Press shops, coil stores and steel fabricators move dies, coils and steelwork between bays that no single crane serves. Rails in the floor would block other traffic. They need a battery-driven flat-deck transfer cart that runs without track or trailing cable, steered by an operator who walks beside it with a handset.

It works indoors on level concrete with joints and hollows, at up to 30 °C. It must stop for an obstacle ahead or behind, on a stop button at either end, and when the handset's signal is lost. A dead cart must be towable. Users have 48 V, 60 A chargers with SBX175 plugs. If the battery gives off gas, its space must be ventilated to EN 62485-3.

The maker is a heavy steel fabricator. It cuts plate up to 2 by 4 m and turns nothing over 300 mm across.

| Target | Value |
|---|---|
| Payload | 20 t, its centre within 400 mm of the deck's middle |
| Load stands on | two or more equal bearers, each at least 1 m long |
| Deck | at least 3.0 by 2.7 m, at most 720 mm high |
| Overall size | at most 4.0 by 3.3 m |
| Ground clearance | at least 40 mm on a flat floor |
| Hollows under any wheel | 10 mm, with drive and steering kept |
| Turning circle | at most 7.5 m |
| Speed, loaded | at least 12 m/min |
| Installed drive power | 6 kW |
| Work per charge | 4 h of mixed work |
| Own mass | at most 6 t, for the bay crane |
| Volume | 30 a year |
| Cost to build | about €45,000 with battery |

The designer's answer:

## Where 20 tonnes comes down

The payload weighs 196 kN. With an estimated 4.9 t of cart, 244 kN reach the floor. The load's centre may wander 400 mm, so the wheel loads depend on the layout, and that comes first.

| Choice | Taken | Rejected, and why |
|---|---|---|
| Steering | two fixed drive wheels at different speeds | Steered front wheels: at 45° lock and a 2.5 m wheelbase the outer corner sweeps about 10 m. Powered steering modules: sideways travel that nobody asks for, at a cost the budget lacks |
| Support | both drives on one levelling beam, two casters behind | Rigid corners: a tread yields under 4 mm, so a 10 mm hollow leaves a wheel hanging |
| Drives' place | near the front | Amidships: they take the battery's space and need casters at both ends, so they must be sprung to keep their grip |
| Battery | flooded lead-acid | Lithium: lighter, but dearer, and 6 t leaves room for lead |

The beam, a rocker, swings on a pin along the cart. The deck thus stands on three points, the pin and two casters, and both drive wheels bear alike.

With the load 400 mm forward and the casters trailing, the drives take 196 × 1.84 / 2.54 = 142 kN of it. That is 71 kN a wheel, or about 86 kN with the cart's weight. With the load aft and the casters reversed, about 39 kN remains. A caster swung sideways under an off-centre load bears up to 120 kN.

## Enough torque to turn on the spot

Each 3 kW motor gives 19.1 N m at 1,500 rpm. Through 140:1 at 90% that is 2,400 N m, and 4,800 N m for seconds. The 400 mm wheel then runs at 1,500 / 140 × π × 0.4 = 13.5 m/min.

- Rolling on the level, at 2.5% resistance, takes 244 × 0.025 / 2 × 0.2 = 0.61 kN m a wheel.
- Starting a turn on the spot scrubs the casters. I estimate 3,200 to 3,700 N m a drive with the load centred, and 4,400 at worst.
- The lightest-loaded wheel grips up to 0.6 × 39 × 0.2 = 4.7 kN m.

The reducer is rated at 5,000 N m, above the brake. At 94% efficiency the motors would reach 5,030, so their current must be limited by measured torque.

A wheel overhung on the reducer's 80 mm shaft, 140 mm out, would bend it with 12 kN m, or 240 MPa at every turn. I put the wheel between two 22218 spherical roller bearings, 374 mm apart. The moment falls to 8 kN m, and the 100 mm seat sees about 80 MPa before its keyway. The outer bearing locates the shaft; the inner floats.

The rocker is a box 220 wide and 182 deep, with 20 mm plate. At its middle it carries 86 × 1.1 = 95 kN m, which gives about 160 MPa through the pin's bore and the grease hole, not counting the welded-in tube. S355 this thick yields at 345 MPa. Pads under the girders stop it after 15 mm at the wheels.

## Casters that share their load

Each caster has twin 350 mm wheels on an axle that rocks 2.4° on a 40 mm pin. That allows 11 mm between wheels 270 mm apart, so each bears 60 kN at worst. The trail of 240 mm loads the slewing bearing with 120 × 0.24 = 29 kN m. I estimate that as equal to a 430 kN thrust, against a static rating of 520 kN.

## A frame round the battery

Two box girders, 200 wide and 350 deep, leave a 700 mm bay for battery and drive cabinet. Suppose one girder carries 94% of an off-centre payload at mid-span: 0.94 × 196 × 2.54 / 4 = 117 kN m. Counting the webs only above their slots, that is about 140 MPa. Cross beams and ribs carry the deck out to the rims. The largest unribbed deck bay is 700 by 414 mm, so a 1 m bearer never stands on deck plate alone.

## Gas, heat and stopping

Twenty-four cells of 400 Ah give 48 × 400 × 0.8 = 15.4 kWh. Three ducts through the left girder pass 790 cm² and the rim's slots 840 cm²; the standard asks 740 for cells gassing at 20 A.

The motor controllers lose 270 W at rated current. Their 15 mm aluminium chassis, the cabinet and the frame shed 8 W/K, so they run some 34 K above the hall, or 64 °C at its warmest, which their maker must confirm.

Two-channel stop circuits, opened as asked by a button at either end and by loss of the handset's signal, drop the contactor, the drives' torque and both spring-applied brakes. Obstacle sensors look ahead and behind. The brakes lock open by hand for towing, and a switch on each prevents starting until it is set again. The charging socket is an SBX175, like the users' plugs. An isolator makes it live only when the drives are dead.

Only the motors' leads cross the rocker's joint. They have slack for the 8 mm that the terminal boxes rise and fall.

## Thirty a year, without dies

| Pieces | Material | Process, and what it asks |
|---|---|---|
| Deck, rims, skirts, hatches | S235 | laser; deck split in two to fit 2 m plate |
| Girders, beams, long ribs, rocker plates | S355 | laser; slots locate the frame's pieces for welding |
| Slew seats, pivot bosses, pivot tube | S355 | machined after welding, which pulls them out of line |
| Wheel cores | cast steel | sand cast; drafted, with 12 mm fillets in the recesses |
| Treads | polyurethane rubber, 93 Shore A | cast on; the core's crown keys them sideways |
| Shafts, axles, pins | 42CrMo4 | turned; drive shaft ground |
| Bearing housings | S355 | flame cut, milled, ground |
| Cabinet, control box | DC01 | laser, bent, welded |
| Battery tray | S235 | laser, bent, welded, coated against acid |

The 290 mm caster core can be turned. The 356 mm drive core can't, so its hub is milled, broached and ground. Motors, reducers, bearings, cells and switchgear are bought.

## Building it and reaching into it

The frame is welded face down on its deck, machined and painted. The rocker goes in and its pin is pushed home. Each drive is built on the bench and bolted to the rocker; the casters follow. The frame is then turned upright for the electrics. The battery goes in after them, and hatches, mats and skirts close the cart.

For service the mats roll back off eight hatch panels of 22 kg. The side skirts slide up 130 mm; the end skirts come off.

## Verdicts

| Target | Verdict |
|---|---|
| 20 t | not shown: fatigue, the shaft's keyway, the shallow girders over the rocker and shocks on the slewing bearings (520 / 430 = 1.2 in hand) are to be worked out, then the cart tested under load |
| Bearers | not shown: the ribs between the beams are to be worked out, then tested |
| Deck | met: 3.4 by 3.0 m (least 3.0 by 2.7), 650 mm high (most 720) |
| Overall size | met: 3,590 mm over sensors, 3,004 mm over screw heads, within 4.0 by 3.3 m |
| Clearance | met: 50 mm, about 46 with treads squeezed; least 40 |
| 10 mm hollows | met: 15 mm at the drives, 11 mm between twins |
| Turning circle | met empty: 6.4 m over the rear beacons, at most 7.5; loaded, it waits for the turning test |
| Speed | met: 13.5 m/min, least 12 |
| Drive power | met: 2 × 3 = 6 kW, as asked |
| 4 h | not shown: the charge allows a mean of 3.8 kW; level loaded travel takes about 2 kW, but the turns' share is to be metered |
| Ventilation | not shown: 790 cm² at the narrowest allows 21 A; users must state their chargers' final current, and more needs wider ducts |
| Stopping for obstacles | not met: the one sensor at each end sits near the left side, with 1.18 + 1.5 = 2.7 m of deck to its right, where a person can be run into. Before release each end needs a safety laser scanner that watches the full width and opens the stop circuits while the cart moves toward that end, so that it can still back away; it costs more, and its field is to be tested |
| Mass | met on the estimate of 4.9 t, at most 6; to be weighed |
| Turning under load | to be tested |
| Towing | not shown: the brakes release and the lifting lugs take a chain, but the pull, 6.1 kN plus the gears' drag, is to be measured |
| Cost | not costed: quotes must be held against the €45,000 before release; lead-acid cells, fixed drives and die-free plate work serve it |

The model still has the one sensor at each end, and lacks both the laser scanners and the stop pads' switches. For the scanners I have yet to work out a place at shin height, where the end skirts hang, and a safe signal of the way the cart moves, since the one safety relay stops it both ways alike. For the switches it is a mounting that senses the last of the 8 mm between rocker and pad, and the wiring, since all 12 inputs of the PLC are taken.

These weak spots remain, the first two still open:

- The hardest turn needs 4,400 N m, over rated torque and close to the grip limit. If the wheels slip in the test, the casters' treads need a narrower land.
- A load a little outside its zone can lay the deck on a stop pad and lift one caster. With a caster swung inward, the line from the pin to its wheels passes 1.10 × 0.77 / 2.43 = 0.35 m from the deck's middle, inside the zone; beyond it only the cart's own weight holds the far caster down. Both drives stay down. Before release each stop pad needs a switch that halts the cart when the deck lies there, then lets it only creep to a crane that sets the load nearer the middle. That 20 t at the zone's edge doesn't trip it in a turn is to be tested.
- At full power the charge lasts about 2.3 hours.
- Topping up the cells means rolling back a mat and lifting panels.

design.py (build123d, millimetres) builds the pieces and their assembly, and ends with product, the parts list, where each made piece names the folder of its shop programs. Its other words: bodies: what moves as one, the first standing still; joins: how the copies of a body hold; joints: a tree, each at 0 in the pose drawn; stops: copies that meet at the end of a range; couples: gears, screws, belts and cables; rolls: how it runs on the floor; order: each copy with the way it comes from, and how far; show: about six seconds of the product at work; along: threaded on before the wire is fixed; carries: the load of its use; yearly: how many are made in a year; spec: the ratings, loads, sizes and flows of such a product; drives: what moves each axis; tools: tool points with their payload; harnesses: wires and cables with their ends, holds and runs, cut to length. Part 1 of 4:

FILE: design.py
"""Heavy-load trackless transfer cart, 20 t: two driven wheels on a levelling rocker, and two twin casters."""

import math

from build123d import *


SIDES = (1, -1)  # left (+y), then right; the control end is +x
TAP_DRILL = {3: 2.5, 4: 3.3, 5: 4.2, 6: 5.0, 8: 6.8, 10: 8.5, 12: 10.2, 16: 14.0, 20: 17.5}
CLEAR = {3: 3.2, 4: 4.5, 5: 5.5, 6: 6.6, 8: 9, 10: 11, 12: 13.5, 16: 17.5, 20: 22}
HEXAGON = {6: (10, 4), 8: (13, 5.3), 10: (16, 6.4), 12: (18, 7.5), 16: (24, 10), 20: (30, 12.5)}  # across flats, head height
RUN_OUT = 5  # drilled depth under a blind thread
CENTRE_D = 7  # mouth of a 60 degree centre hole
CENTRE_DEPTH = CENTRE_D / 2 / math.tan(math.radians(30))

# Deck
LENGTH, WIDTH, HEIGHT, CLEARANCE = 3400, 3000, 650, 50
MAT, PLATE, RIB = 10, 12, 10
DECK_Z = HEIGHT - MAT - PLATE
SEAM_X, SEAM_GAP, MAT_INSET = 220, 8, 4
BATTERY_X, CABINET_HATCH_X = -360, 603
# The hatches are panels of 22 kg, lifted one by one; a quarter of the payload on a 200 mm foot stresses one to 130 MPa
HATCH_PITCH, BATTERY_PANELS, CABINET_PANELS = 218, 5, 3
BATTERY_HATCH, CABINET_HATCH = BATTERY_PANELS * HATCH_PITCH, CABINET_PANELS * HATCH_PITCH
HATCH_W, HATCH_GAP, HATCH_SCREW_Y, HAND_HOLD_Y = 690, 2, 320, 210
HATCH_RIB_L, HATCH_RIB_H, HATCH_RIB_X, LEDGE_W, LEDGE_T = 590, 80, 60, 50, 20

# Rim, lifting pockets and skirts
RIM_X, RIM_Y, RIM_T, RIM_Z = LENGTH / 2 - 10, WIDTH / 2 - 10, 10, DECK_Z - 250
INNER_X, INNER_Y = RIM_X - RIM_T, RIM_Y - RIM_T
POCKET_X, POCKET_W, POCKET_Z, POCKET_H, POCKET_DEPTH, POCKET_T = 1250, 200, 460, 155, 130, 4
POCKET_Y = INNER_Y - POCKET_DEPTH
POCKET = dict(length=DECK_Z - POCKET_Z, width=POCKET_W + 2 * POCKET_T, height=POCKET_DEPTH + POCKET_T, t=POCKET_T, r=POCKET_T)
LUG_T, LUG_R, LUG_HOLE = 25, 69, 56
ANGLE, ANGLE_T = 50, 5
SKIRT_T, SKIRT_TOP, SKIRT_SCREW_Z, SKIRT_LIFT, SKIRT_SLOT = 3, 455, 412, 130, 12
# The side skirts rise through their slots; tabs behind the end skirts meet the rim before these reach button or sensor
END_LIFT, SKIRT_STOPS_Y, SKIRT_STOP_L, SKIRT_STOP_H, SKIRT_STOP_T = 15, (-1140, 1128), 40, 30, 8
SIDE_SCREWS, END_SCREWS = (-1650, 0, 1650), (-1430, 0, 1430)
VENT_D, VENT_PITCH, VENT_Z = 38, 96, 240
SIDE_FIELDS = ((-850, 16), (850, 16))  # middle of a field, holes in its outer rows
END_FIELDS = ((-1092, 7), (-96, 10), (984, 9))
STOP_AT, SENSOR_AT = (740, 490), (1180, 530)
KEY_AT, START_AT, LAMP_AT, PENDANT_AT = (852, 550), (852, 500), (986, 550), (986, 500)
SENSOR_W, SENSOR_H, SENSOR_DEPTH, SENSOR_SCREWS = 65, 195, 105, 120
BUTTON_DEPTH, STOP_DEPTH, STOP_PANEL_D, STOP_PANEL_T = 36, 46, 60, 4
AERIAL_AT, AERIAL_L, AERIAL_STUD = (1000, 560), 90, 16  # in the rear rim
BEACONS_AT, BEACON_L = [(s * 1380, 560) for s in SIDES], 95  # on the rear rim, in view from behind and from both sides
METER_AT, METER_D, METER_DEPTH, METER_WINDOW, METER_PANEL_D = (1520, 540), 52, 32, 68, 90  # sunk in the left rim, round the corner from the key

# Frame under the deck
DRIVE_X, TRACK_Y, CASTER_X, CASTER_Y = 1100, 1100, -1200, 1010
BEAM_OFFSET, SLOT_PLAY, SEAM_PLAY = 160, 0.8, 0.3
END_BEAM_X, INNER_BEAM_X = DRIVE_X + BEAM_OFFSET, DRIVE_X - BEAM_OFFSET
TAIL_X = 2 * CASTER_X + INNER_BEAM_X  # the casters stand midway between their two beams
BEAMS_X = (TAIL_X, -END_BEAM_X, -INNER_BEAM_X, SEAM_X, INNER_BEAM_X, END_BEAM_X)
GIRDER_Y, GIRDER_W, GIRDER_Z, FLANGE_W = 450, 200, DECK_Z - 350, 220
BAY_Y, WEB_Z, WEB_LAP_Z = GIRDER_Y - GIRDER_W / 2, GIRDER_Z + PLATE, DECK_Z - 125
WEBS_Y = [s * (GIRDER_Y + k * (GIRDER_W - PLATE) / 2) for s in SIDES for k in (-1, 1)]
FLANGE_FROM, FLANGE_TO = -END_BEAM_X - 30, INNER_BEAM_X + PLATE / 2
STOP_Z, TIE_T, TIE_L, CHEEK_T, CHEEK_W, CHEEK_Z = DECK_Z - 60, 20, 300, 20, 650, 364
# Three ducts lead from the top of the battery bay through the left girder: 790 cm2, and 840 cm2 of slots in the left rim.
# EN 62485-3 asks 740 cm2 for 24 cells that gas at 20 A; fresh air comes in through the bay's open bottom.
DUCT_W, DUCT_H, DUCT_T, DUCT_R, DUCT_L = 250, 120, 5, 10, GIRDER_W + 16
DUCTS_X, DUCT_Z = [BATTERY_X + 385 * k for k in (-1, 0, 1)], 540
GAS_SLOT_W, GAS_SLOT_H, GAS_SLOT_PITCH, GAS_SLOTS, GAS_TOP = 30, 140, 48, 7, DECK_Z - 12
RIB_Z, RIB_LAP_Z, CROSS_RIBS_X = DECK_Z - 100, DECK_Z - 48, (-550, -165, 580)
STRAP_W, STRAP_T, STRAP_R, STRAP_TOP, STRAP_BOLT_Y = 120, 10, 15, 70, 230
STRAP = dict(length=STRAP_W, width=2 * (BAY_Y + STRAP_T), height=GIRDER_Z - STRAP_TOP + STRAP_T, t=STRAP_T, r=STRAP_R)
LOOM_AT, TRUNK_AT, LOOM_HOLE, TRUNK_HOLE = (820, 596), (60, 335), 20, 32
SERVICE_X, SERVICE_WEB_Z, SERVICE_RIB_Z, SERVICE_HOLE, SERVICE_BORE = 400, 500, 572, 46, 34
PILOT_AT, BEACON_WAY_AT, LOOM_BORE = (310, LOOM_AT[1]), (-1580, LOOM_AT[1]), 10
SHELF_L, SHELF_W, SHELF_Z = 100, 80, 505
PAD_NOTCH_W, PAD_NOTCH_Z, LUG_NOTCH_W, LUG_NOTCH_Z, RIB_NOTCH_Z = 500, 404, 120, 454, 590  # room for the rocker's swing

# Drive unit, along its shaft from the wheel's middle outward
WHEEL_D, WHEEL_W, CORE_D, HUB_D, HUB_L, WHEEL_BORE = 400, 250, 356, 180, 180, 100
CORE_RIM, CORE_WEB, CORE_FILLET, DRAFT, POCKET_DRAFT = 24, 32, 12, 1.1, 3
FIXTURE_HOLE, WEB_HOLES, WEB_HOLE_PCD = 9, 8, (HUB_D + CORE_D) / 2 - CORE_RIM
AXLE_Z = WHEEL_D / 2
BEARING_BORE, BEARING_D, BEARING_W = 90, 160, 40  # spherical roller bearing 22218
SEAL_BORE, SEAL_D, SEAL_W = 105, 130, 12  # lip seal DIN 3760
HOUSING_AT, HOUSING_T, HOUSING_R, HOUSING_H, FOOT_L, FOOT_T = 187, 59, 110, 150, 440, 40
FOOT_BOLTS, NIPPLE_UP = (-190, -135, 135, 190), 10
RIBS_Y = [s * (TRACK_Y + k * HOUSING_AT) for s in SIDES for k in (-1, 1)]
PAD_L, PAD_W, PAD_T, PAD_SEAT = 500, 100, 35, 28
BEARING_SEAT = BEARING_D + 0.04  # G7
FLOAT = 0.5  # the inner bearing's room to each side
SEAL_SPIGOT = (HOUSING_T - BEARING_W) / 2 - FLOAT
BLIND_SPIGOT = HOUSING_T - BEARING_W - SEAL_SPIGOT - 0.15  # so that the cap seats on the housing
CAP_D, CAP_PCD, SEAL_CAP_T, BLIND_CAP_T, SEAL_SEAT = 210, 186, 14, 18, 10
SLEEVE_L, LOCKNUT_D, LOCKNUT_W, RELIEF_W, RELIEF_DEPTH = 76.5, 120, 16, 4, 1.5
SLEEVE_FLANGE_D, SLEEVE_FLANGE_T = 136, 14  # a side skid of 50 kN presses it on the hub with 9 MPa
OUTER_BEARING_AT, INNER_BEARING_AT = HUB_L / 2 + SLEEVE_L, -HOUSING_AT - BEARING_W / 2
LOCKNUT_AT = OUTER_BEARING_AT + BEARING_W
QUILL_BORE, QUILL_D, QUILL_L, END_PLATE_T = 80, 110, 250, 12
REDUCER_AT = INNER_BEARING_AT - SLEEVE_L - QUILL_L / 2
REDUCER_Y = TRACK_Y + REDUCER_AT
SHAFT_FROM, SHAFT_TO, SHAFT_TAP = REDUCER_AT - QUILL_L / 2 + 4, LOCKNUT_AT + 19, 40
WHEEL_KEY, REDUCER_KEY, MOTOR_KEY = (28, 16, 140, 10), (22, 14, 220, 9), (8, 7, 45, 4)  # DIN 6885: width, height, length, depth in the shaft
KEY_ROOM, REDUCER_KEY_TURNS = 0.4, (0, 180)  # the two keys, at three quarters each, bear 80 MPa at peak torque
RATIO, REDUCER_W, REDUCER_TOP, REDUCER_NOSE, REDUCER_TAIL, MOTOR_FACE = 140, 230, 150, 145, 280, 330
B5_D, B5_PCD, B5_SPIGOT, B5_T, MOTOR_SHAFT, MOTOR_SHAFT_L = 250, 215, 180, 14, 28, 60  # IEC B5 flange FF215
MOTOR_D, MOTOR_L, BRAKE_D, BRAKE_L = 180, 310, 165, 85
RELEASE_LEVEL, RELEASE_AT, RELEASE_THREAD, HANDLE_D, HANDLE_L, HANDLE_TAP = BRAKE_L - 25, 120, 32, 25, 640, 36
MOTOR_BOX_OUT, MOTOR_OUTLETS = 140, {"W": 90, "V": 130, "U": 170, "hall": 225, "brake": 265, "release": 293}
ARM_T, ARM_H, ARM_R, ARM_FOOT_L, ARM_FOOT_T, ARM_BOLTS = 50, 105, 42, 220, 25, (-80, 80)
ARM_BUSH_D, ARM_BUSH_L, ARM_SLOT, ARM_SLOT_PLAY, WASHER_T, LOCK_WASHER_T = 60, 60, 20.6, 3, 3, 3.4
ARM_BOLT_L, ARM_BOLT_SHANK = 140, 88  # ISO 4014; drawn to 110 kN, it grips the lugs with 33 kN against the arm's 19 kN at peak torque
LUG_GAP = ARM_BUSH_L + 2 * WASHER_T  # the inner washers are picked to fill the gap as welded
ARM_X = REDUCER_NOSE + ARM_H
TORQUE_LUG_W, TORQUE_LUG_NECK, TORQUE_LUG_TAB, REDUCER_ROOM = 80, 75, 30, 10

# Rocker
# It carries both drives, so that they bear alike wherever the load stands: 39 to 86 kN each with 20 t in its zone.
# That bends it with 130 MPa; opposed drives at peak torque press its bushes with 56 MPa.
ROCKER_L, ROCKER_W, ROCKER_H, ROCKER_T, ROCKER_SWING = 2660, 220, 182, 20, 0.81
ROCKER_Z = AXLE_Z + HOUSING_H + PAD_SEAT
PIVOT_Z = ROCKER_Z + ROCKER_H / 2
SOLE_L, GREASE_HOLE, WHEEL_NOTCH_W, WHEEL_NOTCH_H = 1910, 24, WHEEL_W + 16, 22
ARCH_L, ARCH_Z = 460, WHEEL_D + 15  # an arch closes the box over each wheel
PIN_D, TUBE_D, TUBE_L, BUSH_D, BUSH_L, BUSH_FLANGE = 80, 130, ROCKER_W + 26, 95, 70, 5.4
BOSS_D, BOSS_L, BOSS_AT = 148, 50, TUBE_L / 2 + 6
KEEPER_T, KEEPER_EDGE, KEEPER_SCREWS = 10, 32, ((-25, -52), (25, -52))
PIN_FROM, PIN_TO = -BOSS_AT - BOSS_L - 3, BOSS_AT + BOSS_L + 22

# Casters
# Each bears 53 to 65 kN with 20 t centred, and 120 kN when swung sideways under a load at the zone's edge.
# Its axle rocks on a pin, so the twins halve that: 60 kN squeeze a tread by 12%.
# Loaded, a tread scrubs on a friction radius of 34. At a friction of 0.6, a turn on the spot starts at 3200 to 3700 N m a drive with the load centred,
# and at 4400 with it 400 aft and the casters reversed, where the drive wheels grip with 4700.
CASTER_D, CASTER_W, CASTER_CORE_D, CASTER_HUB_D, TRAIL, TWIN_Y = 350, 170, 290, 160, 240, 135
CASTER_LAND, CASTER_CROWN, CASTER_RIDGE = 70, 6, 3
SLEW_BORE, SLEW_RACE, SLEW_D, SLEW_H, SLEW_RING_H = 342, 414, 486, 56, 45  # 120 kN and 29 kN m load it like a thrust of 430 kN
SLEW_Z, SLEW_INNER_PCD, SLEW_OUTER_PCD, SLEW_BOLTS = 400, 368, 460, 24
SLEW_PLATE, SLEW_PILOT, SLEW_TAP, SLEW_SEAT_D, FORK_PLATE_D, FORK_PLATE_T = 26, 4, 18, SLEW_D + 4, SLEW_RACE - 4, 31
SLEW_SEAT_BORE, SLEW_ROOM, CASTER_PAD_T, CASTER_PAD_BORE = SLEW_INNER_PCD + 26, SLEW_D / 2 + 32, 25, 370
CASTER_PAD_TOP = SLEW_Z + SLEW_H + SLEW_PLATE + CASTER_PAD_T
CASTER_PAD_X, CASTER_PAD_Y = (TAIL_X + (PLATE + SEAM_PLAY) / 2, -INNER_BEAM_X - (PLATE + SEAM_PLAY) / 2), (GIRDER_Y + GIRDER_W / 2, max(RIBS_Y) + 15)  # its edges in the frame
HAND_HOLE, HAND_HOLES = 110, ((-160, 330), (90, 330))
JIG_PCD, JIG_HOLES = 300, 8  # they hold the fork plate on its jig
LEG_T, LEG_TOP, LEG_LAND, LEG_H = 70, 330, 20, SLEW_Z - FORK_PLATE_T - CASTER_D / 2
LEG_HOLES = ((-20, 90), (90, 90), (110, 160), (300, 160))
BARREL_D, BARREL_L, BARREL_FLATS = 100, 90, 76  # the axle's middle
PENDULUM_D, PENDULUM_SWING, PENDULUM_HEAD_D, PENDULUM_HEAD_T = 40, 2.4, 50, 8
PENDULUM_BUSH_D, PENDULUM_BUSH_L, PENDULUM_FLANGE_D, PENDULUM_FLANGE_T = 50, 35, 65, 5
JAW_GAP, JAW_OUT, JAW_DROP, JAW_R = BARREL_FLATS + 2 * PENDULUM_FLANGE_T + 0.4, 72, 45, 11
JAW_ROOF, JAW_FRONT, JAW_BACK = BARREL_D / 2 + 1.5, 36, 100  # over the pin; the barrel meets the roof at the end of its swing
CLIP_AT, CLIP_T, CLIP_GROOVE_D, CLIP_GROOVE_W = -JAW_OUT - 3, 1.75, 37.5, 1.85  # circlip DIN 471
PENDULUM_FROM, PENDULUM_TO = CLIP_AT - 6, JAW_OUT + PENDULUM_HEAD_T
TAPER_BORE, TAPER_D, TAPER_W, TAPER_OUT, HUB_SEAL_BORE = 60, 110, 23.75, CASTER_W / 2 - 14, 70  # tapered roller bearing 30212
CUP_SEAT = TAPER_D - 0.06  # R7
TAPER_SHOULDER, CASTER_RIM = 100, 18
HUB_CAP_T, HUB_CAP_PCD, HUB_TAP, AXLE_END = 6, 130, 14, TWIN_Y + CASTER_W / 2

# Battery: 24 cells in four rows
CELL_L, CELL_W, CELL_H, POLE_H, POLE_X, POLE_Y, LINK_T = 158, 141, 370, 12, 47, 24, 8
FILLER_D, FILLER_L = 27, 12
POLE_FUSE_PITCH, POLE_FUSE_H = 70, 26
TRAY_T, TRAY_R, TRAY_H, TRAY_FOOT_L = 4, 4, 430, 520
END_PACKER, SIDE_PACKER, PACKER_H = 6, 4, 360  # room at each wall; the sheets are picked to wedge the cells as delivered
TRAY_L, TRAY_W = 6 * CELL_L + 2 * (END_PACKER + TRAY_T), 4 * CELL_W + 2 * (SIDE_PACKER + TRAY_T)
HOIST_HOLE, HOIST_Y, EDGE_GUARD_L = 28, 220, 240
TRAY_BOLT = 30  # from the tray's end
POLE_Z = STRAP_TOP + TRAY_T + CELL_H + POLE_H
SOCKET_L, SOCKET_W, SOCKET_H, SOCKET_SCREWS, SOCKET_SCREW_BACK = 80, 54, 25, 28.6, 55  # SB175 housing
BATTERY_SOCKET_X = SEAM_X - 20
CHARGE_X, ISOLATOR_AT, KNOB_D = 310, (460, 560), 50  # in the left rim
ISOLATOR_SCREWS = [(k * 28, s * 28) for k in SIDES for s in SIDES]
ISOLATOR_POSTS, ISOLATOR_DEPTH = ((-20, 12), (20, 12), (0, -20)), 57  # posts: battery, drive, charge
ISOLATOR_W, ISOLATOR_SINK, KNOB_HOLE, ISOLATOR_CSK = 72, 12, 60, 11.6  # knob and screws lie under the rim's face, where the skirt slides

# Drive cabinet and control box
BOX_T, BOX_R, BOX_LIP, SPACER, CHASSIS_T, CHASSIS_INSET = 2, 2, 22, 10, 6, 15
POWER_CHASSIS_T, FLOOR_SCREWS = 15, [(x, s * 135) for x in (-70, 120) for s in SIDES]
SEAT_T, SEAT_END, SEAT_IN, JOINT_BAR_W, COVER_SCREW_PITCH = 4, 16, 8, 36, 190
GASKET_T, GASKET_GAP = 3, 2  # the foam free, and with its cover screwed down
CABINET_X, CABINET_L, CABINET_W, CABINET_H, CABINET_STRAPS_X, GLAND_PLATE_L = 620, 580, 540, 210, (400, 878), 70
# The aluminium chassis lies in heat paste on the cabinet's floor and straps. Floor, walls and frame shed 8 W/K:
# the controllers' 270 W at rated current leave their bases under 70 C in a hall of 30 C.
CHASSIS_Z = STRAP_TOP + BOX_T + POWER_CHASSIS_T
TERMINAL_H, BAR_W, BAR_T, LINK_PITCH, UNIT_FOOT = 70, 24, 4, 80, 6
BAR_Z = CHASSIS_Z + TERMINAL_H
# Each M8 post has a flat and a conical washer. At 8 kN the cone has given half of its 0.6, thirty times what the copper beds in.
TERMINAL_WASHER_D, TERMINAL_WASHER_T, CONE_LEFT = 18, 2, 0.3
TERMINAL_STACK = 2 * TERMINAL_WASHER_T + CONE_LEFT
CONTROLLER_X, CONTROLLER_Y, CONTROLLER_L, CONTROLLER_W, CONTROLLER_H = 760, 135, 200, 140, 58
CONTROLLER_POSTS = {"B+": -80, "U": -40, "V": 0, "W": 40, "B-": 80}
CONTROL_PLUG, SIGNAL_PLUG_Y, SIGNAL_PLUG_Z = (-60, 42), 25, 34
CONTACTOR_X, CONTACTOR_PITCH, FUSE_PITCH = 590, 50, 60
CONTACTOR_IN_X = CONTACTOR_X - CONTACTOR_PITCH / 2
FEED_X = CONTACTOR_IN_X - LINK_PITCH
FUSE_AT, CONTROL_FUSE_AT = (405, -110), (470, 130)
BRIDGE_X, BRIDGE_W, BRIDGE_H, BRIDGE_L = 642, 150, 120, 20
TIES = {"feed": (0, 6), "charge": (-50, 6), "trunk": (45, 2.5)}  # place along the bridge, radius of the bundle
UNIT_SCREWS = {  # each unit's fixing holes about its middle
    "controller": [(x, y) for x in (-90, 90) for y in (-62, 62)],
    "contactor": [(0, -42), (0, 42)],
    "fuse": [(0, -54), (0, 54)],
    "control fuse": [(0, -20), (0, 20)],
    "bridge": [(0, k * (BRIDGE_W / 2 + 13)) for k in SIDES],
}
CONTROL_X, CONTROL_Y, CONTROL_Z, CONTROL_L, CONTROL_W, CONTROL_H = 1420, 930, 220, 660, 260, 180
CONTROL_BOLTS = [(u, v) for u in (-280, 280) for v in (-90, 90)]
HANGER_Z = CONTROL_Z - CONTROL_W / 2
BOARD_AT, BOARD_L, BOARD_W, BOARD_T, STANDOFF = (-120, -10), 240, 110, 1.6, 10
BOARD_HOLES = [(x, y) for x in (-114, 0, 114) for y in (-49, 49)]
RAIL_AT, RAIL_L, RAIL_SCREWS, MODULE_H = (160, -10), 260, (-122, 122), 62
CONVERTER_AT, SAFETY_RELAY_AT, PLC_AT = -85, -27, 58
POWER_LAMP_AT, ALARM_UP, LAMP_STEM = (-110, 65), 110, 25

# Cable glands: size, then the place in the wall
PHASE_Z = BAR_Z + 6
SIDE_GLANDS = {**{p: (20, CONTROLLER_X + CONTROLLER_POSTS[p], PHASE_Z) for p in "UVW"}, "hall": (12, 580, 135), "brake": (12, 540, 135), "release": (12, 500, 135)}  # x, z
END_GLANDS = {"left": (16, 177, 225), "supply": (16, 45, 225), "right": (16, -93, 225)}  # y, z
TOP_GLANDS = {"plus": (25, -215), "return": (25, -110), "fused": (25, -5), "minus": (25, 60), "switched": (25, 130)}  # y
CONTROL_END_GLANDS = {"left": (16, 270), "supply": (16, 215), "right": (16, 160)}  # z
CONTROL_TOP_GLANDS = {"radio": (16, 725), "rear": (16, 770), "panel": (20, 860), "sensor": (12, 905), "meter": (12, 980)}  # y
CONTROL_GLAND_X = 1520
GLAND = {12: (15, 22, 7), 16: (19, 25, 8.5), 20: (24, 28, 11), 25: (29, 30, 14)}  # across flats, height, bore of the seal as tightened
RECEIVER_AT, RECEIVER_L, RECEIVER_H, RECEIVER_SCREWS = (680, 520), 130, 45, (-75, 75)

# Turned pieces: the corners of the half section as diameter, place along the axis and chamfer
SHAFT = [
    (0, SHAFT_FROM), (QUILL_BORE - 0.02, SHAFT_FROM, 1), (QUILL_BORE - 0.02, REDUCER_AT + QUILL_L / 2 + 2),
    (BEARING_BORE + 0.02, REDUCER_AT + QUILL_L / 2 + 2, 1), (BEARING_BORE + 0.02, INNER_BEARING_AT + BEARING_W),
    (SEAL_BORE, INNER_BEARING_AT + BEARING_W, 1), (SEAL_BORE, -HUB_L / 2 - 15), (118, -HUB_L / 2 - 15, 1), (118, -HUB_L / 2, 1),
    (WHEEL_BORE + 0.06, -HUB_L / 2), (WHEEL_BORE + 0.06, HUB_L / 2 - 2, 1), (BEARING_BORE + 0.02, HUB_L / 2 - 2),
    (BEARING_BORE + 0.02, LOCKNUT_AT - 1), (BEARING_BORE, LOCKNUT_AT + 1), (BEARING_BORE, SHAFT_TO, 1.5), (CENTRE_D, SHAFT_TO), (0, SHAFT_TO - CENTRE_DEPTH),
]
SLEEVE = [
    (BEARING_BORE + 0.1, 0, 1), (SLEEVE_FLANGE_D, 0, 1), (SLEEVE_FLANGE_D, SLEEVE_FLANGE_T, 1), (SEAL_BORE, SLEEVE_FLANGE_T),
    (SEAL_BORE, SLEEVE_L, 1), (BEARING_BORE + 0.1, SLEEVE_L, 1),
]
SEAL_CAP = [
    (146, -SEAL_SPIGOT), (BEARING_D - 0.08, -SEAL_SPIGOT, 1), (BEARING_D - 0.08, 0), (CAP_D, 0, 1), (CAP_D, SEAL_CAP_T, 1), (SEAL_BORE + 3, SEAL_CAP_T, 0.5),
    (SEAL_BORE + 3, SEAL_SEAT), (SEAL_D, SEAL_SEAT), (SEAL_D, -3, 1), (146, -3),
]
BLIND_CAP = [(146, -BLIND_SPIGOT), (BEARING_D - 0.08, -BLIND_SPIGOT, 1), (BEARING_D - 0.08, 0), (CAP_D, 0, 1), (CAP_D, BLIND_CAP_T, 2), (0, BLIND_CAP_T), (0, 11), (146, 11)]
END_PLATE = [(CLEAR[20], 0), (QUILL_D - 6, 0, 1), (QUILL_D - 6, END_PLATE_T, 1), (CLEAR[20], END_PLATE_T)]
PIN = [(0, PIN_FROM + CENTRE_DEPTH), (CENTRE_D, PIN_FROM), (PIN_D - 0.05, PIN_FROM, 3), (PIN_D - 0.05, PIN_TO, 3), (0, PIN_TO)]
PIVOT_TUBE = [(BUSH_D, -TUBE_L / 2, 1), (TUBE_D, -TUBE_L / 2, 1), (TUBE_D, TUBE_L / 2, 1), (BUSH_D, TUBE_L / 2, 1)]
# The press closes the bush's bore by 0.08
BUSH = [(PIN_D + 0.16, -BUSH_L, 1), (BUSH_D + 0.09, -BUSH_L, 1), (BUSH_D + 0.09, 0), (118, 0, 0.5), (118, BUSH_FLANGE, 0.5), (PIN_D + 0.16, BUSH_FLANGE, 1)]
BOSS = [(PIN_D, 0, 1), (BOSS_D, 0, 1), (BOSS_D, BOSS_L, 1), (PIN_D, BOSS_L, 1)]
SLEW_SEAT = [(SLEW_SEAT_BORE, -SLEW_PILOT), (SLEW_RACE - 0.1, -SLEW_PILOT, 1), (SLEW_RACE - 0.1, 0), (SLEW_SEAT_D, 0), (SLEW_SEAT_D, SLEW_PLATE), (SLEW_SEAT_BORE, SLEW_PLATE)]
FORK_PLATE = [(0, -FORK_PLATE_T), (FORK_PLATE_D, -FORK_PLATE_T), (FORK_PLATE_D, 0), (SLEW_BORE - 0.1, 0), (SLEW_BORE - 0.1, SLEW_PILOT, 1), (0, SLEW_PILOT)]
HALF_AXLE = [
    (BARREL_D, BARREL_L / 2, 1), (HUB_SEAL_BORE, BARREL_L / 2), (HUB_SEAL_BORE, TWIN_Y - TAPER_OUT, 1), (TAPER_BORE, TWIN_Y - TAPER_OUT),
    (TAPER_BORE, AXLE_END, 1.5), (CENTRE_D, AXLE_END), (0, AXLE_END - CENTRE_DEPTH),
]
CASTER_AXLE = HALF_AXLE + [(d, -z, *edge) for d, z, *edge in reversed(HALF_AXLE)]
PENDULUM_PIN = [  # tight in the rear jaw, so that it is the bushes that turn
    (0, PENDULUM_FROM + CENTRE_DEPTH), (CENTRE_D, PENDULUM_FROM), (PENDULUM_D - 0.03, PENDULUM_FROM, 2), (PENDULUM_D - 0.03, JAW_GAP / 2 + 2),
    (PENDULUM_D + 0.04, JAW_GAP / 2 + 7), (PENDULUM_D + 0.04, JAW_OUT), (PENDULUM_HEAD_D, JAW_OUT, 0.5),
    (PENDULUM_HEAD_D, PENDULUM_TO, 1), (0, PENDULUM_TO),
]
CASTER_RIM_FACE = [(CASTER_CORE_D - 2 * CASTER_RIDGE * abs(k), k * CASTER_W / 2) for k in (-1, 0, 1)]  # its ridge keys the tread sideways
CASTER_CORE = [
    (CUP_SEAT, -CASTER_W / 2, 1), *CASTER_RIM_FACE, (CUP_SEAT, CASTER_W / 2, 1),
    (CUP_SEAT, TAPER_OUT - TAPER_W), (TAPER_SHOULDER, TAPER_OUT - TAPER_W), (TAPER_SHOULDER, TAPER_W - TAPER_OUT), (CUP_SEAT, TAPER_W - TAPER_OUT),
]
HUB_CAP = [(96, -4), (CUP_SEAT - 0.1, -4, 0.5), (CUP_SEAT - 0.1, 0), (148, 0, 0.5), (148, HUB_CAP_T, 1), (0, HUB_CAP_T), (0, 2), (96, 2)]


# ---------------------------------------------------------------- sketches and features


def chamfered(corners):
    """A half section as (radius, place), with each chamfer as two points."""
    points, out = [Vector(c[0] / 2, c[1]) for c in corners], []
    for k, (corner, point) in enumerate(zip(corners, points)):
        neighbours = (points[k - 1], points[(k + 1) % len(points)])
        out += [point + (n - point).normalized() * corner[2] for n in neighbours] if len(corner) > 2 else [point]
    return [(p.X, p.Y) for p in out]


def outline(*points, mode=Mode.ADD):
    area = sum(a[0] * b[1] - a[1] * b[0] for a, b in zip(points, points[1:] + points[:1]))
    Polygon(*(points if area > 0 else points[::-1]), align=None, mode=mode)


def symmetric(*points, mode=Mode.ADD):
    """An outline from its right half."""
    outline(*points, *[(-x, y) for x, y in reversed(points)], mode=mode)


def window(x0, x1, y0, y1, mode=Mode.SUBTRACT):
    outline((x0, y0), (x1, y0), (x1, y1), (x0, y1), mode=mode)


def lap_slots(places, thickness, z0, z1):
    for at in places:
        window(at - (thickness + SLOT_PLAY) / 2, at + (thickness + SLOT_PLAY) / 2, z0, z1)


def holes(d, *points):
    with Locations(*points):
        Circle(d / 2, mode=Mode.SUBTRACT)


def bolt_circle(pcd, count):
    return [(pcd / 2 * math.cos(a), pcd / 2 * math.sin(a)) for a in ((k + 0.5) * math.tau / count for k in range(count))]


def blind_threads(plane, points, size, depth):
    with Locations(*[plane.location * Pos(p) for p in points]):
        Cylinder(size / 2, depth, align=(Align.CENTER, Align.CENTER, Align.MAX), mode=Mode.SUBTRACT)
        Cylinder(TAP_DRILL[size] / 2, depth + RUN_OUT, align=(Align.CENTER, Align.CENTER, Align.MAX), mode=Mode.SUBTRACT)


def half_section(corners):
    with BuildSketch(Plane.XZ) as section:
        outline(*chamfered(corners))
    return section.sketch


def channel_section(width, height, t, r, lip=0):
    """A bent U across Y, standing on z = 0; lip turns its edges outward."""
    w = width / 2
    top = [(w, height - t), (w + lip, height - t), (w + lip, height)] if lip else [(w, height)]
    with BuildSketch(Plane.YZ) as section:
        symmetric((w, 0), *top, (w - t, height), (w - t, t))
        bends = [(w, 0, r + t), (w - t, t, r)] + [(w, height - t, r), (w - t, height, r + t)] * bool(lip)
        for y, z, radius in bends:
            fillet([v for v in section.vertices() if math.dist((abs(v.X), v.Y), (y, z)) < 0.01], radius)
    return section.sketch


def keyway_top(bore, key):
    return bore / 2 + key[1] - key[3] + KEY_ROOM


def keyed_bore(bore, key, count=1):
    with BuildSketch() as section:
        Circle(bore / 2)
        with PolarLocations(keyway_top(bore, key) / 2, count):
            Rectangle(keyway_top(bore, key), key[0])
    return section.sketch


def key_seat(d, key, at, turn=0):
    """The floor of a shaft's keyway, which faces +X until it is turned about the shaft."""
    return Plane(Rot(0, 0, turn) * Plane((d / 2 - key[3], 0, at), (0, 0, 1), (1, 0, 0)).location)


def cut_keyway(d, key, at, turn=0):
    with BuildSketch(key_seat(d, key, at, turn)) as slot:
        SlotOverall(key[2], key[0])
    extrude(slot.sketch, key[1], mode=Mode.SUBTRACT)


def flat_bar(length, width, t, d=0, points=()):
    with BuildPart() as bar:
        with BuildSketch():
            Rectangle(length, width)
            if points:
                holes(d, *points)
        extrude(amount=t)
    return bar.part


def angle_bar(length, d=0, points=()):
    """Equal angle along X, heel on the axis; the holes are in the leg that lies on z = 0."""
    with BuildPart() as bar:
        with BuildSketch(Plane.YZ):
            outline((0, 0), (ANGLE, 0), (ANGLE, ANGLE_T), (ANGLE_T, ANGLE_T), (ANGLE_T, ANGLE), (0, ANGLE))
        extrude(amount=length)
        if points:
            with Locations(*points):
                Hole(d / 2)
    return bar.part


# ---------------------------------------------------------------- deck and skin


def deck_plate(x0, x1, hatch_x, hatch_l):
    with BuildPart() as plate:
        with BuildSketch():
            window(x0, x1, -WIDTH / 2, WIDTH / 2, Mode.ADD)
            with Locations((hatch_x, 0)):
                RectangleRounded(hatch_l, HATCH_W, 12, mode=Mode.SUBTRACT)
        extrude(amount=PLATE)
    return plate.part


def make_rear_deck_plate():
    return deck_plate(-LENGTH / 2, SEAM_X, BATTERY_X, BATTERY_HATCH)


def make_front_deck_plate():
    return deck_plate(SEAM_X, LENGTH / 2, CABINET_HATCH_X, CABINET_HATCH)


def mat(x0, x1):
    with BuildPart() as sheet:
        with BuildSketch(), Locations(((x0 + x1) / 2, 0)):
            RectangleRounded(x1 - x0, WIDTH - 2 * MAT_INSET, 5)
        extrude(amount=MAT)
    return sheet.part


def make_rear_mat():
    return mat(MAT_INSET - LENGTH / 2, SEAM_X - SEAM_GAP / 2)


def make_front_mat():
    return mat(SEAM_X + SEAM_GAP / 2, LENGTH / 2 - MAT_INSET)


def hatch_places(count):
    return [(k - (count - 1) / 2) * HATCH_PITCH for k in range(count)]


def ledge_screws(count):
    return [(x, HATCH_SCREW_Y - BAY_Y + LEDGE_W / 2) for x in hatch_places(count)]


def make_hatch_panel():
    with BuildPart() as plate:
        with BuildSketch():
            RectangleRounded(HATCH_PITCH - 2 * HATCH_GAP, HATCH_W - 2 * HATCH_GAP, 10)
            with GridLocations(0, 2 * HAND_HOLD_Y, 1, 2):
                SlotOverall(100, 30, rotation=90, mode=Mode.SUBTRACT)  # hand holds
        extrude(amount=PLATE)
        with Locations(*[(0, s * HATCH_SCREW_Y, PLATE) for s in SIDES]):
            CounterSinkHole(CLEAR[10] / 2, 11.2, counter_sink_angle=90)  # ISO 10642 M10
    return plate.part


def make_hatch_rib():
    return flat_bar(HATCH_RIB_L, HATCH_RIB_H, PLATE)


def make_long_ledge():
    return flat_bar(BATTERY_HATCH, LEDGE_W, LEDGE_T, 10, ledge_screws(BATTERY_PANELS))


def make_short_ledge():
    return flat_bar(CABINET_HATCH, LEDGE_W, LEDGE_T, 10, ledge_screws(CABINET_PANELS))


def side_rim_outline():
    with BuildSketch() as rim:
        window(-INNER_X, INNER_X, RIM_Z, DECK_Z, Mode.ADD)
        with Locations(*[(k * POCKET_X, POCKET_Z + POCKET_H / 2) for k in SIDES]):
            RectangleRounded(POCKET_W, POCKET_H, 5, mode=Mode.SUBTRACT)
        holes(10, *[(x, SKIRT_SCREW_Z) for x in SIDE_SCREWS])
    return rim.sketch


def shelf_window(at, room):
    """The opening that a socket shelf is welded into, with that room round the socket."""
    half = (SHELF_W + SLOT_PLAY) / 2
    window(at - half, at + half, SHELF_Z - RIB, SHELF_Z + SLOT_PLAY)
    window(at - SOCKET_W / 2 - room, at + SOCKET_W / 2 + room, SHELF_Z, SHELF_Z + SOCKET_H + room)


def isolator_screws():
    return [(ISOLATOR_AT[0] + u, ISOLATOR_AT[1] + v) for u, v in ISOLATOR_SCREWS]


def make_left_rim():
    with BuildPart() as rim:
        with BuildSketch():
            add(side_rim_outline())
            shelf_window(CHARGE_X, 20)
            holes(KNOB_HOLE, ISOLATOR_AT)
            holes(METER_WINDOW, METER_AT)
            with Locations(*[(x, GAS_TOP - GAS_SLOT_H / 2) for x in DUCTS_X]), GridLocations(GAS_SLOT_PITCH, 0, GAS_SLOTS, 1):
                SlotOverall(GAS_SLOT_H, GAS_SLOT_W, rotation=90, mode=Mode.SUBTRACT)
        extrude(amount=RIM_T)
        with Locations(*[Plane(p, z_dir=(0, 0, -1)) for p in isolator_screws()]):
            CounterSinkHole(CLEAR[5] / 2, ISOLATOR_CSK / 2, counter_sink_angle=90)  # ISO 10642 M5
    return rim.part


def make_right_rim():
    with BuildPart() as rim:
        extrude(side_rim_outline(), RIM_T)
    return rim.part


def sensor_screws():
    return [(SENSOR_AT[0], SENSOR_AT[1] + k * SENSOR_SCREWS / 2) for k in SIDES]


def end_rim(*controls, beacons=()):
    with BuildPart() as rim:
        with BuildSketch():
            window(-RIM_Y, RIM_Y, RIM_Z, DECK_Z, Mode.ADD)
            holes(10, *[(y, SKIRT_SCREW_Z) for y in END_SCREWS])
            holes(STOP_PANEL_D + SEAM_PLAY, STOP_AT)
            holes(22.5, SENSOR_AT, *beacons)
            holes(CLEAR[6], *sensor_screws())
            holes(16.3, *controls)
        extrude(amount=RIM_T)
    return rim.part


def make_front_rim():
    return end_rim(KEY_AT, START_AT, LAMP_AT, PENDANT_AT)


def make_rear_rim():
    return end_rim(AERIAL_AT, beacons=BEACONS_AT)  # a stop button and a sensor like those in front, the aerial and two beacons


def make_stop_panel():
    """Welded flush into the rim, which is thicker than the 6 mm that a stop button clamps."""
    with BuildPart() as disc:
        with BuildSketch():
            Circle(STOP_PANEL_D / 2)
            holes(22.5, (0, 0))  # IEC 60947-5-1 panel hole, with its notch
            window(-1.6, 1.6, 0, 13)
        extrude(amount=STOP_PANEL_T)
    return disc.part


def make_meter_panel():
    """Welded behind the rim, so that the meter lies under the face on which the skirt slides."""
    with BuildPart() as disc:
        with BuildSketch():
            Circle(METER_PANEL_D / 2)
            holes(METER_D + 0.4, (0, 0))
        extrude(amount=STOP_PANEL_T)
    return disc.part


def skirt(half, fields, screws, notch=None):
    with BuildPart() as sheet:
        with BuildSketch():
            with Locations((0, (CLEARANCE + SKIRT_TOP) / 2)):
                RectangleRounded(2 * half, SKIRT_TOP - CLEARANCE, 3)
            for middle, count in fields:
                with Locations((middle, VENT_Z)):
                    with GridLocations(VENT_PITCH, 2 * VENT_PITCH, count, 2):
                        Circle(VENT_D / 2, mode=Mode.SUBTRACT)
                    with GridLocations(VENT_PITCH, 0, count - 1, 1):
                        Circle(VENT_D / 2, mode=Mode.SUBTRACT)
            with Locations(*[(at, SKIRT_SCREW_Z - SKIRT_LIFT / 2) for at in screws]):
                SlotCenterToCenter(SKIRT_LIFT, SKIRT_SLOT, rotation=90, mode=Mode.SUBTRACT)
            if notch:
                window(*notch)
        extrude(amount=SKIRT_T)
    return sheet.part


def make_side_skirt():
    return skirt(RIM_X + SKIRT_T, SIDE_FIELDS, SIDE_SCREWS)


def make_end_skirt():
    (y, z), room = SENSOR_AT, 4
    notch = (y - SENSOR_W / 2 - room, y + SENSOR_W / 2 + room, z - SENSOR_H / 2 - END_LIFT - room, SKIRT_TOP)
    return skirt(RIM_Y - 2, END_FIELDS, END_SCREWS, notch)


def make_skirt_stop():
    return flat_bar(SKIRT_STOP_L, SKIRT_STOP_H, SKIRT_STOP_T)


def make_corner_post():
    return angle_bar(RIM_Z - CLEARANCE)


def make_lifting_pocket():
    return folded_body(**POCKET)


def make_pocket_floor():
    return flat_bar(POCKET_W + 24, POCKET_DEPTH + POCKET_T, RIB)


def make_lifting_lug():
    with BuildPart() as lug:
        with BuildSketch():
            window(0, LUG_R, 0, DECK_Z - POCKET_Z, Mode.ADD)
            with Locations((LUG_R, LUG_R)):
                Circle(LUG_R)
            holes(LUG_HOLE, (LUG_R, LUG_R))
        extrude(amount=LUG_T)
    return lug.part


# ---------------------------------------------------------------- frame


def girder_web_outline():
    with BuildSketch() as web:
        symmetric((-FLANGE_FROM, WEB_Z), (100 - FLANGE_FROM, RIM_Z), (INNER_X, RIM_Z), (INNER_X, DECK_Z))
        lap_slots(BEAMS_X, PLATE, WEB_Z, WEB_LAP_Z)
        window(FLANGE_TO, END_BEAM_X - PLATE / 2, WEB_Z, STOP_Z + TIE_T)  # the rocker passes here
        holes(LOOM_HOLE, BEACON_WAY_AT)
    return web.sketch


def make_girder_web():
    with BuildPart() as web:
        extrude(girder_web_outline(), PLATE)
    return web.part


def make_left_girder_web():
    with BuildPart() as web:
        with BuildSketch():
            add(girder_web_outline())
            holes(SERVICE_HOLE, (SERVICE_X, SERVICE_WEB_Z))
            with Locations(*[(x, DUCT_Z) for x in DUCTS_X]):
                RectangleRounded(DUCT_W + SLOT_PLAY, DUCT_H + SLOT_PLAY, DUCT_R, mode=Mode.SUBTRACT)
        extrude(amount=PLATE)
    return web.part


def make_gas_duct():
    """Welded all round into both webs, so that no gas gets into the girder."""
    with BuildPart() as duct:
        with BuildSketch():
            RectangleRounded(DUCT_W, DUCT_H, DUCT_R)
            RectangleRounded(DUCT_W - 2 * DUCT_T, DUCT_H - 2 * DUCT_T, DUCT_R - DUCT_T, mode=Mode.SUBTRACT)
        extrude(amount=DUCT_L)
    return duct.part


def make_girder_flange():
    return flat_bar(FLANGE_TO - FLANGE_FROM, FLANGE_W, PLATE, 16, [(-920, 0), (-400, 0), (700, 0)])  # a vent for each closed cell


def make_stop_pad():
    """The girder's bottom flange over the rocker, and the rocker's stop."""
    return flat_bar(2 * BEAM_OFFSET - PLATE - SEAM_PLAY, FLANGE_W, TIE_T)


def make_girder_tie():
    """It leads the stop pad's pull on into the girder's webs."""
    return flat_bar(TIE_L, GIRDER_W - 2 * PLATE - SEAM_PLAY, TIE_T)


def make_pivot_cheek():
    """It takes the drives' push along the cart from the boss to the deck and the girders."""
    with BuildPart() as cheek:
        with BuildSketch():
            symmetric((CHEEK_W / 2, CHEEK_Z), (CHEEK_W / 2, DECK_Z))
            holes(BOSS_D + SEAM_PLAY, (0, PIVOT_Z))
        extrude(amount=CHEEK_T)
    return cheek.part


def beam_notches(y, width, top):
    """A notch in a cross beam's lower edge, on each side."""
    with GridLocations(2 * y, 0, 2, 1):
        symmetric((width / 2 + 20, RIM_Z), (width / 2, top), mode=Mode.SUBTRACT)
    fillet(vertices().filter_by_position(Axis.Y, top - 0.1, top + 0.1), PLATE)


def cross_beam_outline(pockets=False, pivot=False):
    edge = GIRDER_Y + FLANGE_W / 2
    with BuildSketch() as beam:
        symmetric((edge, WEB_Z), (edge + 25, RIM_Z), (INNER_Y, RIM_Z), (INNER_Y, DECK_Z))
        lap_slots(WEBS_Y, PLATE, WEB_LAP_Z, DECK_Z)
        lap_slots(RIBS_Y, RIB, RIB_LAP_Z, DECK_Z)
        holes(LOOM_HOLE, LOOM_AT)
        if pockets:
            for s in SIDES:
                window(s * (POCKET_Y - POCKET_T), s * INNER_Y, POCKET_Z - RIB, DECK_Z)
        if pivot:
            holes(BOSS_D + SEAM_PLAY, (0, PIVOT_Z))
            beam_notches(TRACK_Y, PAD_NOTCH_W, PAD_NOTCH_Z)  # the bearing pads rise into these
    return beam.sketch


def make_caster_beam():
    with BuildPart() as beam:
        extrude(cross_beam_outline(), PLATE)
    return beam.part


def make_middle_beam():
    with BuildPart() as beam:
        with BuildSketch():
            add(cross_beam_outline())
            shelf_window(0, SLOT_PLAY)  # caulked round the socket, to keep the battery's gas from the cabinet
        extrude(amount=PLATE)
    return beam.part


def receiver_screws():
    return [(RECEIVER_AT[0] + y, RECEIVER_AT[1]) for y in RECEIVER_SCREWS]


def make_front_beam():
    with BuildPart() as beam:
        with BuildSketch():
            add(cross_beam_outline(pockets=True, pivot=True))
            beam_notches(REDUCER_Y, LUG_NOTCH_W, LUG_NOTCH_Z)  # the torque lugs pass here
        extrude(amount=PLATE)
        with Locations(TRUNK_AT):
            Hole(TRUNK_HOLE / 2)
        with Locations(*receiver_screws()):
            Hole(5 / 2)
    return beam.part


def make_pivot_beam():
    with BuildPart() as beam:
        extrude(cross_beam_outline(pivot=True), PLATE)
    return beam.part


def make_rear_beam():
    with BuildPart() as beam:
        with BuildSketch():
            add(cross_beam_outline(pockets=True))
            for s in SIDES:  # the caster pads are welded into these
                window(s * (CASTER_Y - SLEW_ROOM), s * (CASTER_PAD_Y[1] + SLOT_PLAY), RIM_Z, CASTER_PAD_TOP)
        extrude(amount=PLATE)
    return beam.part


def long_rib_outline():
    with BuildSketch() as rib:
        window(-INNER_X, INNER_X, RIB_Z, DECK_Z, Mode.ADD)
        window(TAIL_X, -INNER_BEAM_X, CASTER_PAD_TOP, RIB_Z, Mode.ADD)  # down to the caster pad
        lap_slots(BEAMS_X[:4], PLATE, CASTER_PAD_TOP, RIB_LAP_Z)
        lap_slots(CROSS_RIBS_X, RIB, RIB_Z, RIB_LAP_Z)
        lap_slots([DRIVE_X], 2 * BEAM_OFFSET + PLATE, RIB_Z, RIB_LAP_Z)
        lap_slots([DRIVE_X], ROCKER_W + 30, RIB_Z, RIB_NOTCH_Z)
        holes(LOOM_HOLE, BEACON_WAY_AT)
    return rib.sketch


def make_long_rib():
    with BuildPart() as rib:
        extrude(long_rib_outline(), RIB)
    return rib.part


def make_left_long_rib():
    """The battery's gas passes under it; the holes drain what gathers against the deck."""
    with BuildPart() as rib:
        with BuildSketch():
            add(long_rib_outline())
            holes(SERVICE_HOLE, (SERVICE_X, SERVICE_RIB_Z))
            holes(LOOM_HOLE, PILOT_AT)
            holes(VENT_D, *[(x + 90 * k, GAS_TOP - VENT_D / 2) for x in DUCTS_X for k in (-1, 0, 1)])
        extrude(amount=RIB)
    return rib.part


def make_cross_rib():
    with BuildPart() as rib:
        with BuildSketch():
            window(GIRDER_Y + GIRDER_W / 2, INNER_Y, RIB_Z, DECK_Z, Mode.ADD)
            lap_slots(RIBS_Y[:2], RIB, RIB_LAP_Z, DECK_Z)
            holes(LOOM_HOLE, LOOM_AT)
        extrude(amount=RIB)
    return rib.part


def make_caster_pad():
    """With the deck and both caster beams it closes a box, which leads the caster's load and its moment into the girder.
    The ribs above it are welded, and the loom threaded, through its openings."""
    with BuildPart() as pad:
        with BuildSketch():
            window(*(x - CASTER_X for x in CASTER_PAD_X), *(CASTER_Y - y for y in CASTER_PAD_Y), Mode.ADD)
            lap_slots([-END_BEAM_X - CASTER_X], PLATE, SLEW_ROOM - SLOT_PLAY, CASTER_Y)
            holes(CASTER_PAD_BORE, (0, 0))
            holes(HAND_HOLE, *HAND_HOLES)
        extrude(amount=CASTER_PAD_T)
    return pad.part


def slew_seat_outline():
    with BuildSketch() as quarter:
        Circle(SLEW_SEAT_D / 2)
        holes(SLEW_SEAT_BORE, (0, 0))
        outline((0, 0), (SLEW_SEAT_D, SLEW_SEAT_D), (-SLEW_SEAT_D, SLEW_SEAT_D), mode=Mode.INTERSECT)
    return quarter.sketch


def slew_seat_threads():
    return [(x, y) for x, y in bolt_circle(SLEW_OUTER_PCD, SLEW_BOLTS) if y > abs(x)]


def make_slew_seat():
    """A quarter of the ring under a caster pad; the quarters nest in the plate they are cut from."""
    with BuildPart() as seat:
        revolve(half_section(SLEW_SEAT), Axis.Z)
        extrude(slew_seat_outline(), SLEW_H, both=True, mode=Mode.INTERSECT)
        blind_threads(Plane(Vector(), AFT, DOWN), slew_seat_threads(), 12, SLEW_TAP)
    return seat.part


def make_bearing_pad():
    with BuildPart() as pad:
        with BuildSketch():
            Rectangle(PAD_L, PAD_W)
            holes(20, *[(x, 0) for x in FOOT_BOLTS])
        extrude(amount=PAD_T)
        with BuildSketch(Plane.XY.offset(PAD_SEAT)):
            Rectangle(FOOT_L + 0.4, PAD_W)  # the ends that stay are the shear blocks
        extrude(amount=PAD_T, mode=Mode.SUBTRACT)
    return pad.part

def make_torque_lug():
    """About the wheel's axis: it leaves the rocker's front corner and reaches over the reducer, down to where the arm's bolt lies open."""
    back, front, face, sole = ARM_X - TORQUE_LUG_W / 2, ARM_X + TORQUE_LUG_W / 2, ROCKER_W / 2, ROCKER_Z - AXLE_Z
    under, top = REDUCER_TOP + REDUCER_ROOM, sole + ROCKER_H - ROCKER_T
    over, tab = under + TORQUE_LUG_NECK, face + TORQUE_LUG_TAB
    rounded = [(back, under), (back, -TORQUE_LUG_W / 2), (front, -TORQUE_LUG_W / 2), (front, under), (back, over), (tab, over)]
    with BuildPart() as lug:
        with BuildSketch() as shape:
            outline((0, sole), (sole - under, under), *rounded, (tab, top - TORQUE_LUG_TAB), (face, top), (face, sole))
            fillet([v for v in shape.vertices() if any(math.dist((v.X, v.Y), p) < 0.01 for p in rounded)], 14)
            with Locations((ARM_X, 0)):
                SlotCenterToCenter(ARM_SLOT_PLAY, ARM_SLOT, mode=Mode.SUBTRACT)  # across the arm's force
        extrude(amount=PLATE)
    return lug.part


def make_cradle_strap():
    return folded_body(**STRAP, floor=[(10, 0, s * STRAP_BOLT_Y) for s in SIDES])


def socket_screws(x):
    return [(x, k * SOCKET_SCREWS / 2) for k in SIDES]


def make_socket_shelf():
    return flat_bar(SHELF_L, SHELF_W, RIB, 6, socket_screws(SOCKET_L / 2 - SOCKET_SCREW_BACK))


def hanger_screws():
    return [(CONTROL_Z + v - (DECK_Z + HANGER_Z) / 2, 0) for _, v in CONTROL_BOLTS[:2]]


def make_box_hanger():
    return flat_bar(DECK_Z - HANGER_Z, LEDGE_W, PLATE, 10, hanger_screws())


def turned(corners, d=0, points=()):
    with BuildPart() as piece:
        revolve(half_section(corners), Axis.Z)
        if points:
            with Locations(*points):
                Hole(d / 2)
    return piece.part


def make_pivot_boss():
    with BuildPart() as boss:
        revolve(half_section(BOSS), Axis.Z)
        blind_threads(Plane.XY.offset(BOSS_L), KEEPER_SCREWS, 10, 20)
    return boss.part


# ---------------------------------------------------------------- drive unit


def wheel_pockets(hub_d, rim_d, width):
    """The cast recesses on both sides of a wheel's web."""
    lean = (width - CORE_WEB / 2) * math.tan(math.radians(POCKET_DRAFT)) / 2
    with BuildSketch(Plane.XZ) as section:
        outline((hub_d / 2 + lean, CORE_WEB / 2), (rim_d / 2 - lean, CORE_WEB / 2), (rim_d / 2 + lean, width), (hub_d / 2 - lean, width))
        fillet(section.vertices().group_by(Axis.Y)[0], CORE_FILLET)
        mirror(about=Plane.XZ)
    return section.sketch


def core_crown():
    """The drive core's outside, drafted from the parting; it keys the tread sideways."""
    end = CORE_D - WHEEL_W * math.tan(math.radians(DRAFT))
    return [(end, -WHEEL_W / 2), (CORE_D, 0), (end, WHEEL_W / 2)]


def drive_core_section(hub_l):
    step = (HUB_D + CORE_D) / 2
    return half_section([(0, -hub_l / 2), (step, -hub_l / 2), (step, -WHEEL_W / 2), *core_crown(), (step, WHEEL_W / 2), (step, hub_l / 2), (0, hub_l / 2)])


def make_drive_core():
    with BuildPart() as core:
        revolve(drive_core_section(HUB_L), Axis.Z)
        revolve(wheel_pockets(HUB_D, CORE_D - 2 * CORE_RIM, WHEEL_W), Axis.Z, mode=Mode.SUBTRACT)
        Hole(WHEEL_BORE / 2)
        chamfer(core.edges(Select.LAST).filter_by(GeomType.CIRCLE), 1)
        extrude(keyed_bore(WHEEL_BORE, WHEEL_KEY), HUB_L, both=True, mode=Mode.SUBTRACT)
        with Locations(*bolt_circle(WEB_HOLE_PCD, WEB_HOLES)):
            Hole(FIXTURE_HOLE / 2)
    return core.part


def make_drive_tread():
    return turned([*core_crown(), (WHEEL_D, WHEEL_W / 2, 6), (WHEEL_D, -WHEEL_W / 2, 6)])


def cut_relief(d, at):
    """The run-out groove of a locknut's thread."""
    floor, z0, z1 = d - 2 * RELIEF_DEPTH, at - RELIEF_W / 2, at + RELIEF_W / 2
    revolve(half_section([(floor, z0), (d + 2, z0), (d + 2, z1), (floor, z1)]), Axis.Z, mode=Mode.SUBTRACT)


def make_drive_shaft():
    with BuildPart() as shaft:
        revolve(half_section(SHAFT), Axis.Z)
        cut_relief(BEARING_BORE, LOCKNUT_AT)
        cut_keyway(WHEEL_BORE, WHEEL_KEY, 0)
        for turn in REDUCER_KEY_TURNS:
            cut_keyway(QUILL_BORE, REDUCER_KEY, REDUCER_AT, turn)
        blind_threads(Plane((0, 0, SHAFT_FROM), z_dir=(0, 0, -1)), [(0, 0)], 20, SHAFT_TAP)
    return shaft.part


def make_shaft_sleeve():
    return turned(SLEEVE)


def pedestal_outline(radius, height, foot_l, foot_t, bore):
    """An eye about the origin on a foot that lies toward +Y."""
    with BuildSketch() as shape:
        symmetric((radius, 0), (radius, height - foot_t), (foot_l / 2, height - foot_t), (foot_l / 2, height))
        fillet([v for v in shape.vertices() if math.dist((abs(v.X), v.Y), (radius, height - foot_t)) < 0.01], 5)
        Circle(radius)
        if bore:
            holes(bore, (0, 0))
    return shape.sketch


def pedestal_holes(bore, thickness, bolts, size):
    Hole(bore / 2)
    chamfer(edges(Select.LAST).filter_by(GeomType.CIRCLE), 1)
    with Locations(*[Location((x, 0, thickness / 2), (90, 0, 0)) for x in bolts]):
        Hole(CLEAR[size] / 2)


def make_bearing_housing():
    with BuildPart() as housing:
        extrude(pedestal_outline(HOUSING_R, HOUSING_H, FOOT_L, FOOT_T, 0), HOUSING_T)
        pedestal_holes(BEARING_SEAT, HOUSING_T, FOOT_BOLTS, 20)
        for face in (Plane.XY.offset(HOUSING_T), Plane.YX):  # a through hole, tapped from both sides
            blind_threads(face, bolt_circle(CAP_PCD, 4), 10, HOUSING_T / 2 - RUN_OUT)
        grease = Plane((HOUSING_R, NIPPLE_UP, HOUSING_T / 2), z_dir=(1, 0, 0))
        with Locations(grease):
            Hole(8 / 2, 10)
            Hole(TAP_DRILL[8] / 2, HOUSING_R / 2)
    return housing.part


def make_seal_cap():
    return turned(SEAL_CAP, CLEAR[10], bolt_circle(CAP_PCD, 4))


def make_blind_cap():
    return turned(BLIND_CAP, CLEAR[10], bolt_circle(CAP_PCD, 4))


def make_shaft_end_plate():
    return turned(END_PLATE)


def make_torque_arm():
    with BuildPart() as arm:
        extrude(pedestal_outline(ARM_R, ARM_H, ARM_FOOT_L, ARM_FOOT_T, 0), ARM_T)
        pedestal_holes(ARM_BUSH_D, ARM_T, ARM_BOLTS, 16)
    return arm.part


# ---------------------------------------------------------------- rocker and casters


def make_rocker_web():
    with BuildPart() as web:
        with BuildSketch():
            symmetric((ROCKER_L / 2, ROCKER_Z), (ROCKER_L / 2, ROCKER_Z + ROCKER_H))
            with Locations(*[(s * TRACK_Y, ROCKER_Z) for s in SIDES]):
                RectangleRounded(WHEEL_NOTCH_W, 2 * WHEEL_NOTCH_H, 15, mode=Mode.SUBTRACT)
            holes(TUBE_D + SEAM_PLAY, (0, PIVOT_Z))
        extrude(amount=ROCKER_T)
    return web.part


def make_rocker_flange():
    return flat_bar(ROCKER_L, ROCKER_W - 2 * ROCKER_T, ROCKER_T)


def make_rocker_sole():
    """It closes the rocker between the wheels; the grease gun reaches the pivot's nipple through it."""
    return flat_bar(SOLE_L, ROCKER_W - 2 * ROCKER_T, ROCKER_T, GREASE_HOLE, [(0, 0)])


def make_rocker_arch():
    """It closes the rocker over a wheel, where the outer bearing's traction twists it, and reaches in over the sole."""
    return flat_bar(ARCH_L, ROCKER_W - 2 * ROCKER_T, PLATE)


def make_pivot_tube():
    with BuildPart() as tube:
        revolve(half_section(PIVOT_TUBE), Axis.Z)
        with Locations(Plane.XZ.offset(TUBE_D / 2)):
            Hole(8 / 2, TUBE_D / 4)  # grease nipple
    return tube.part


def make_pivot_bush():
    return turned(BUSH)
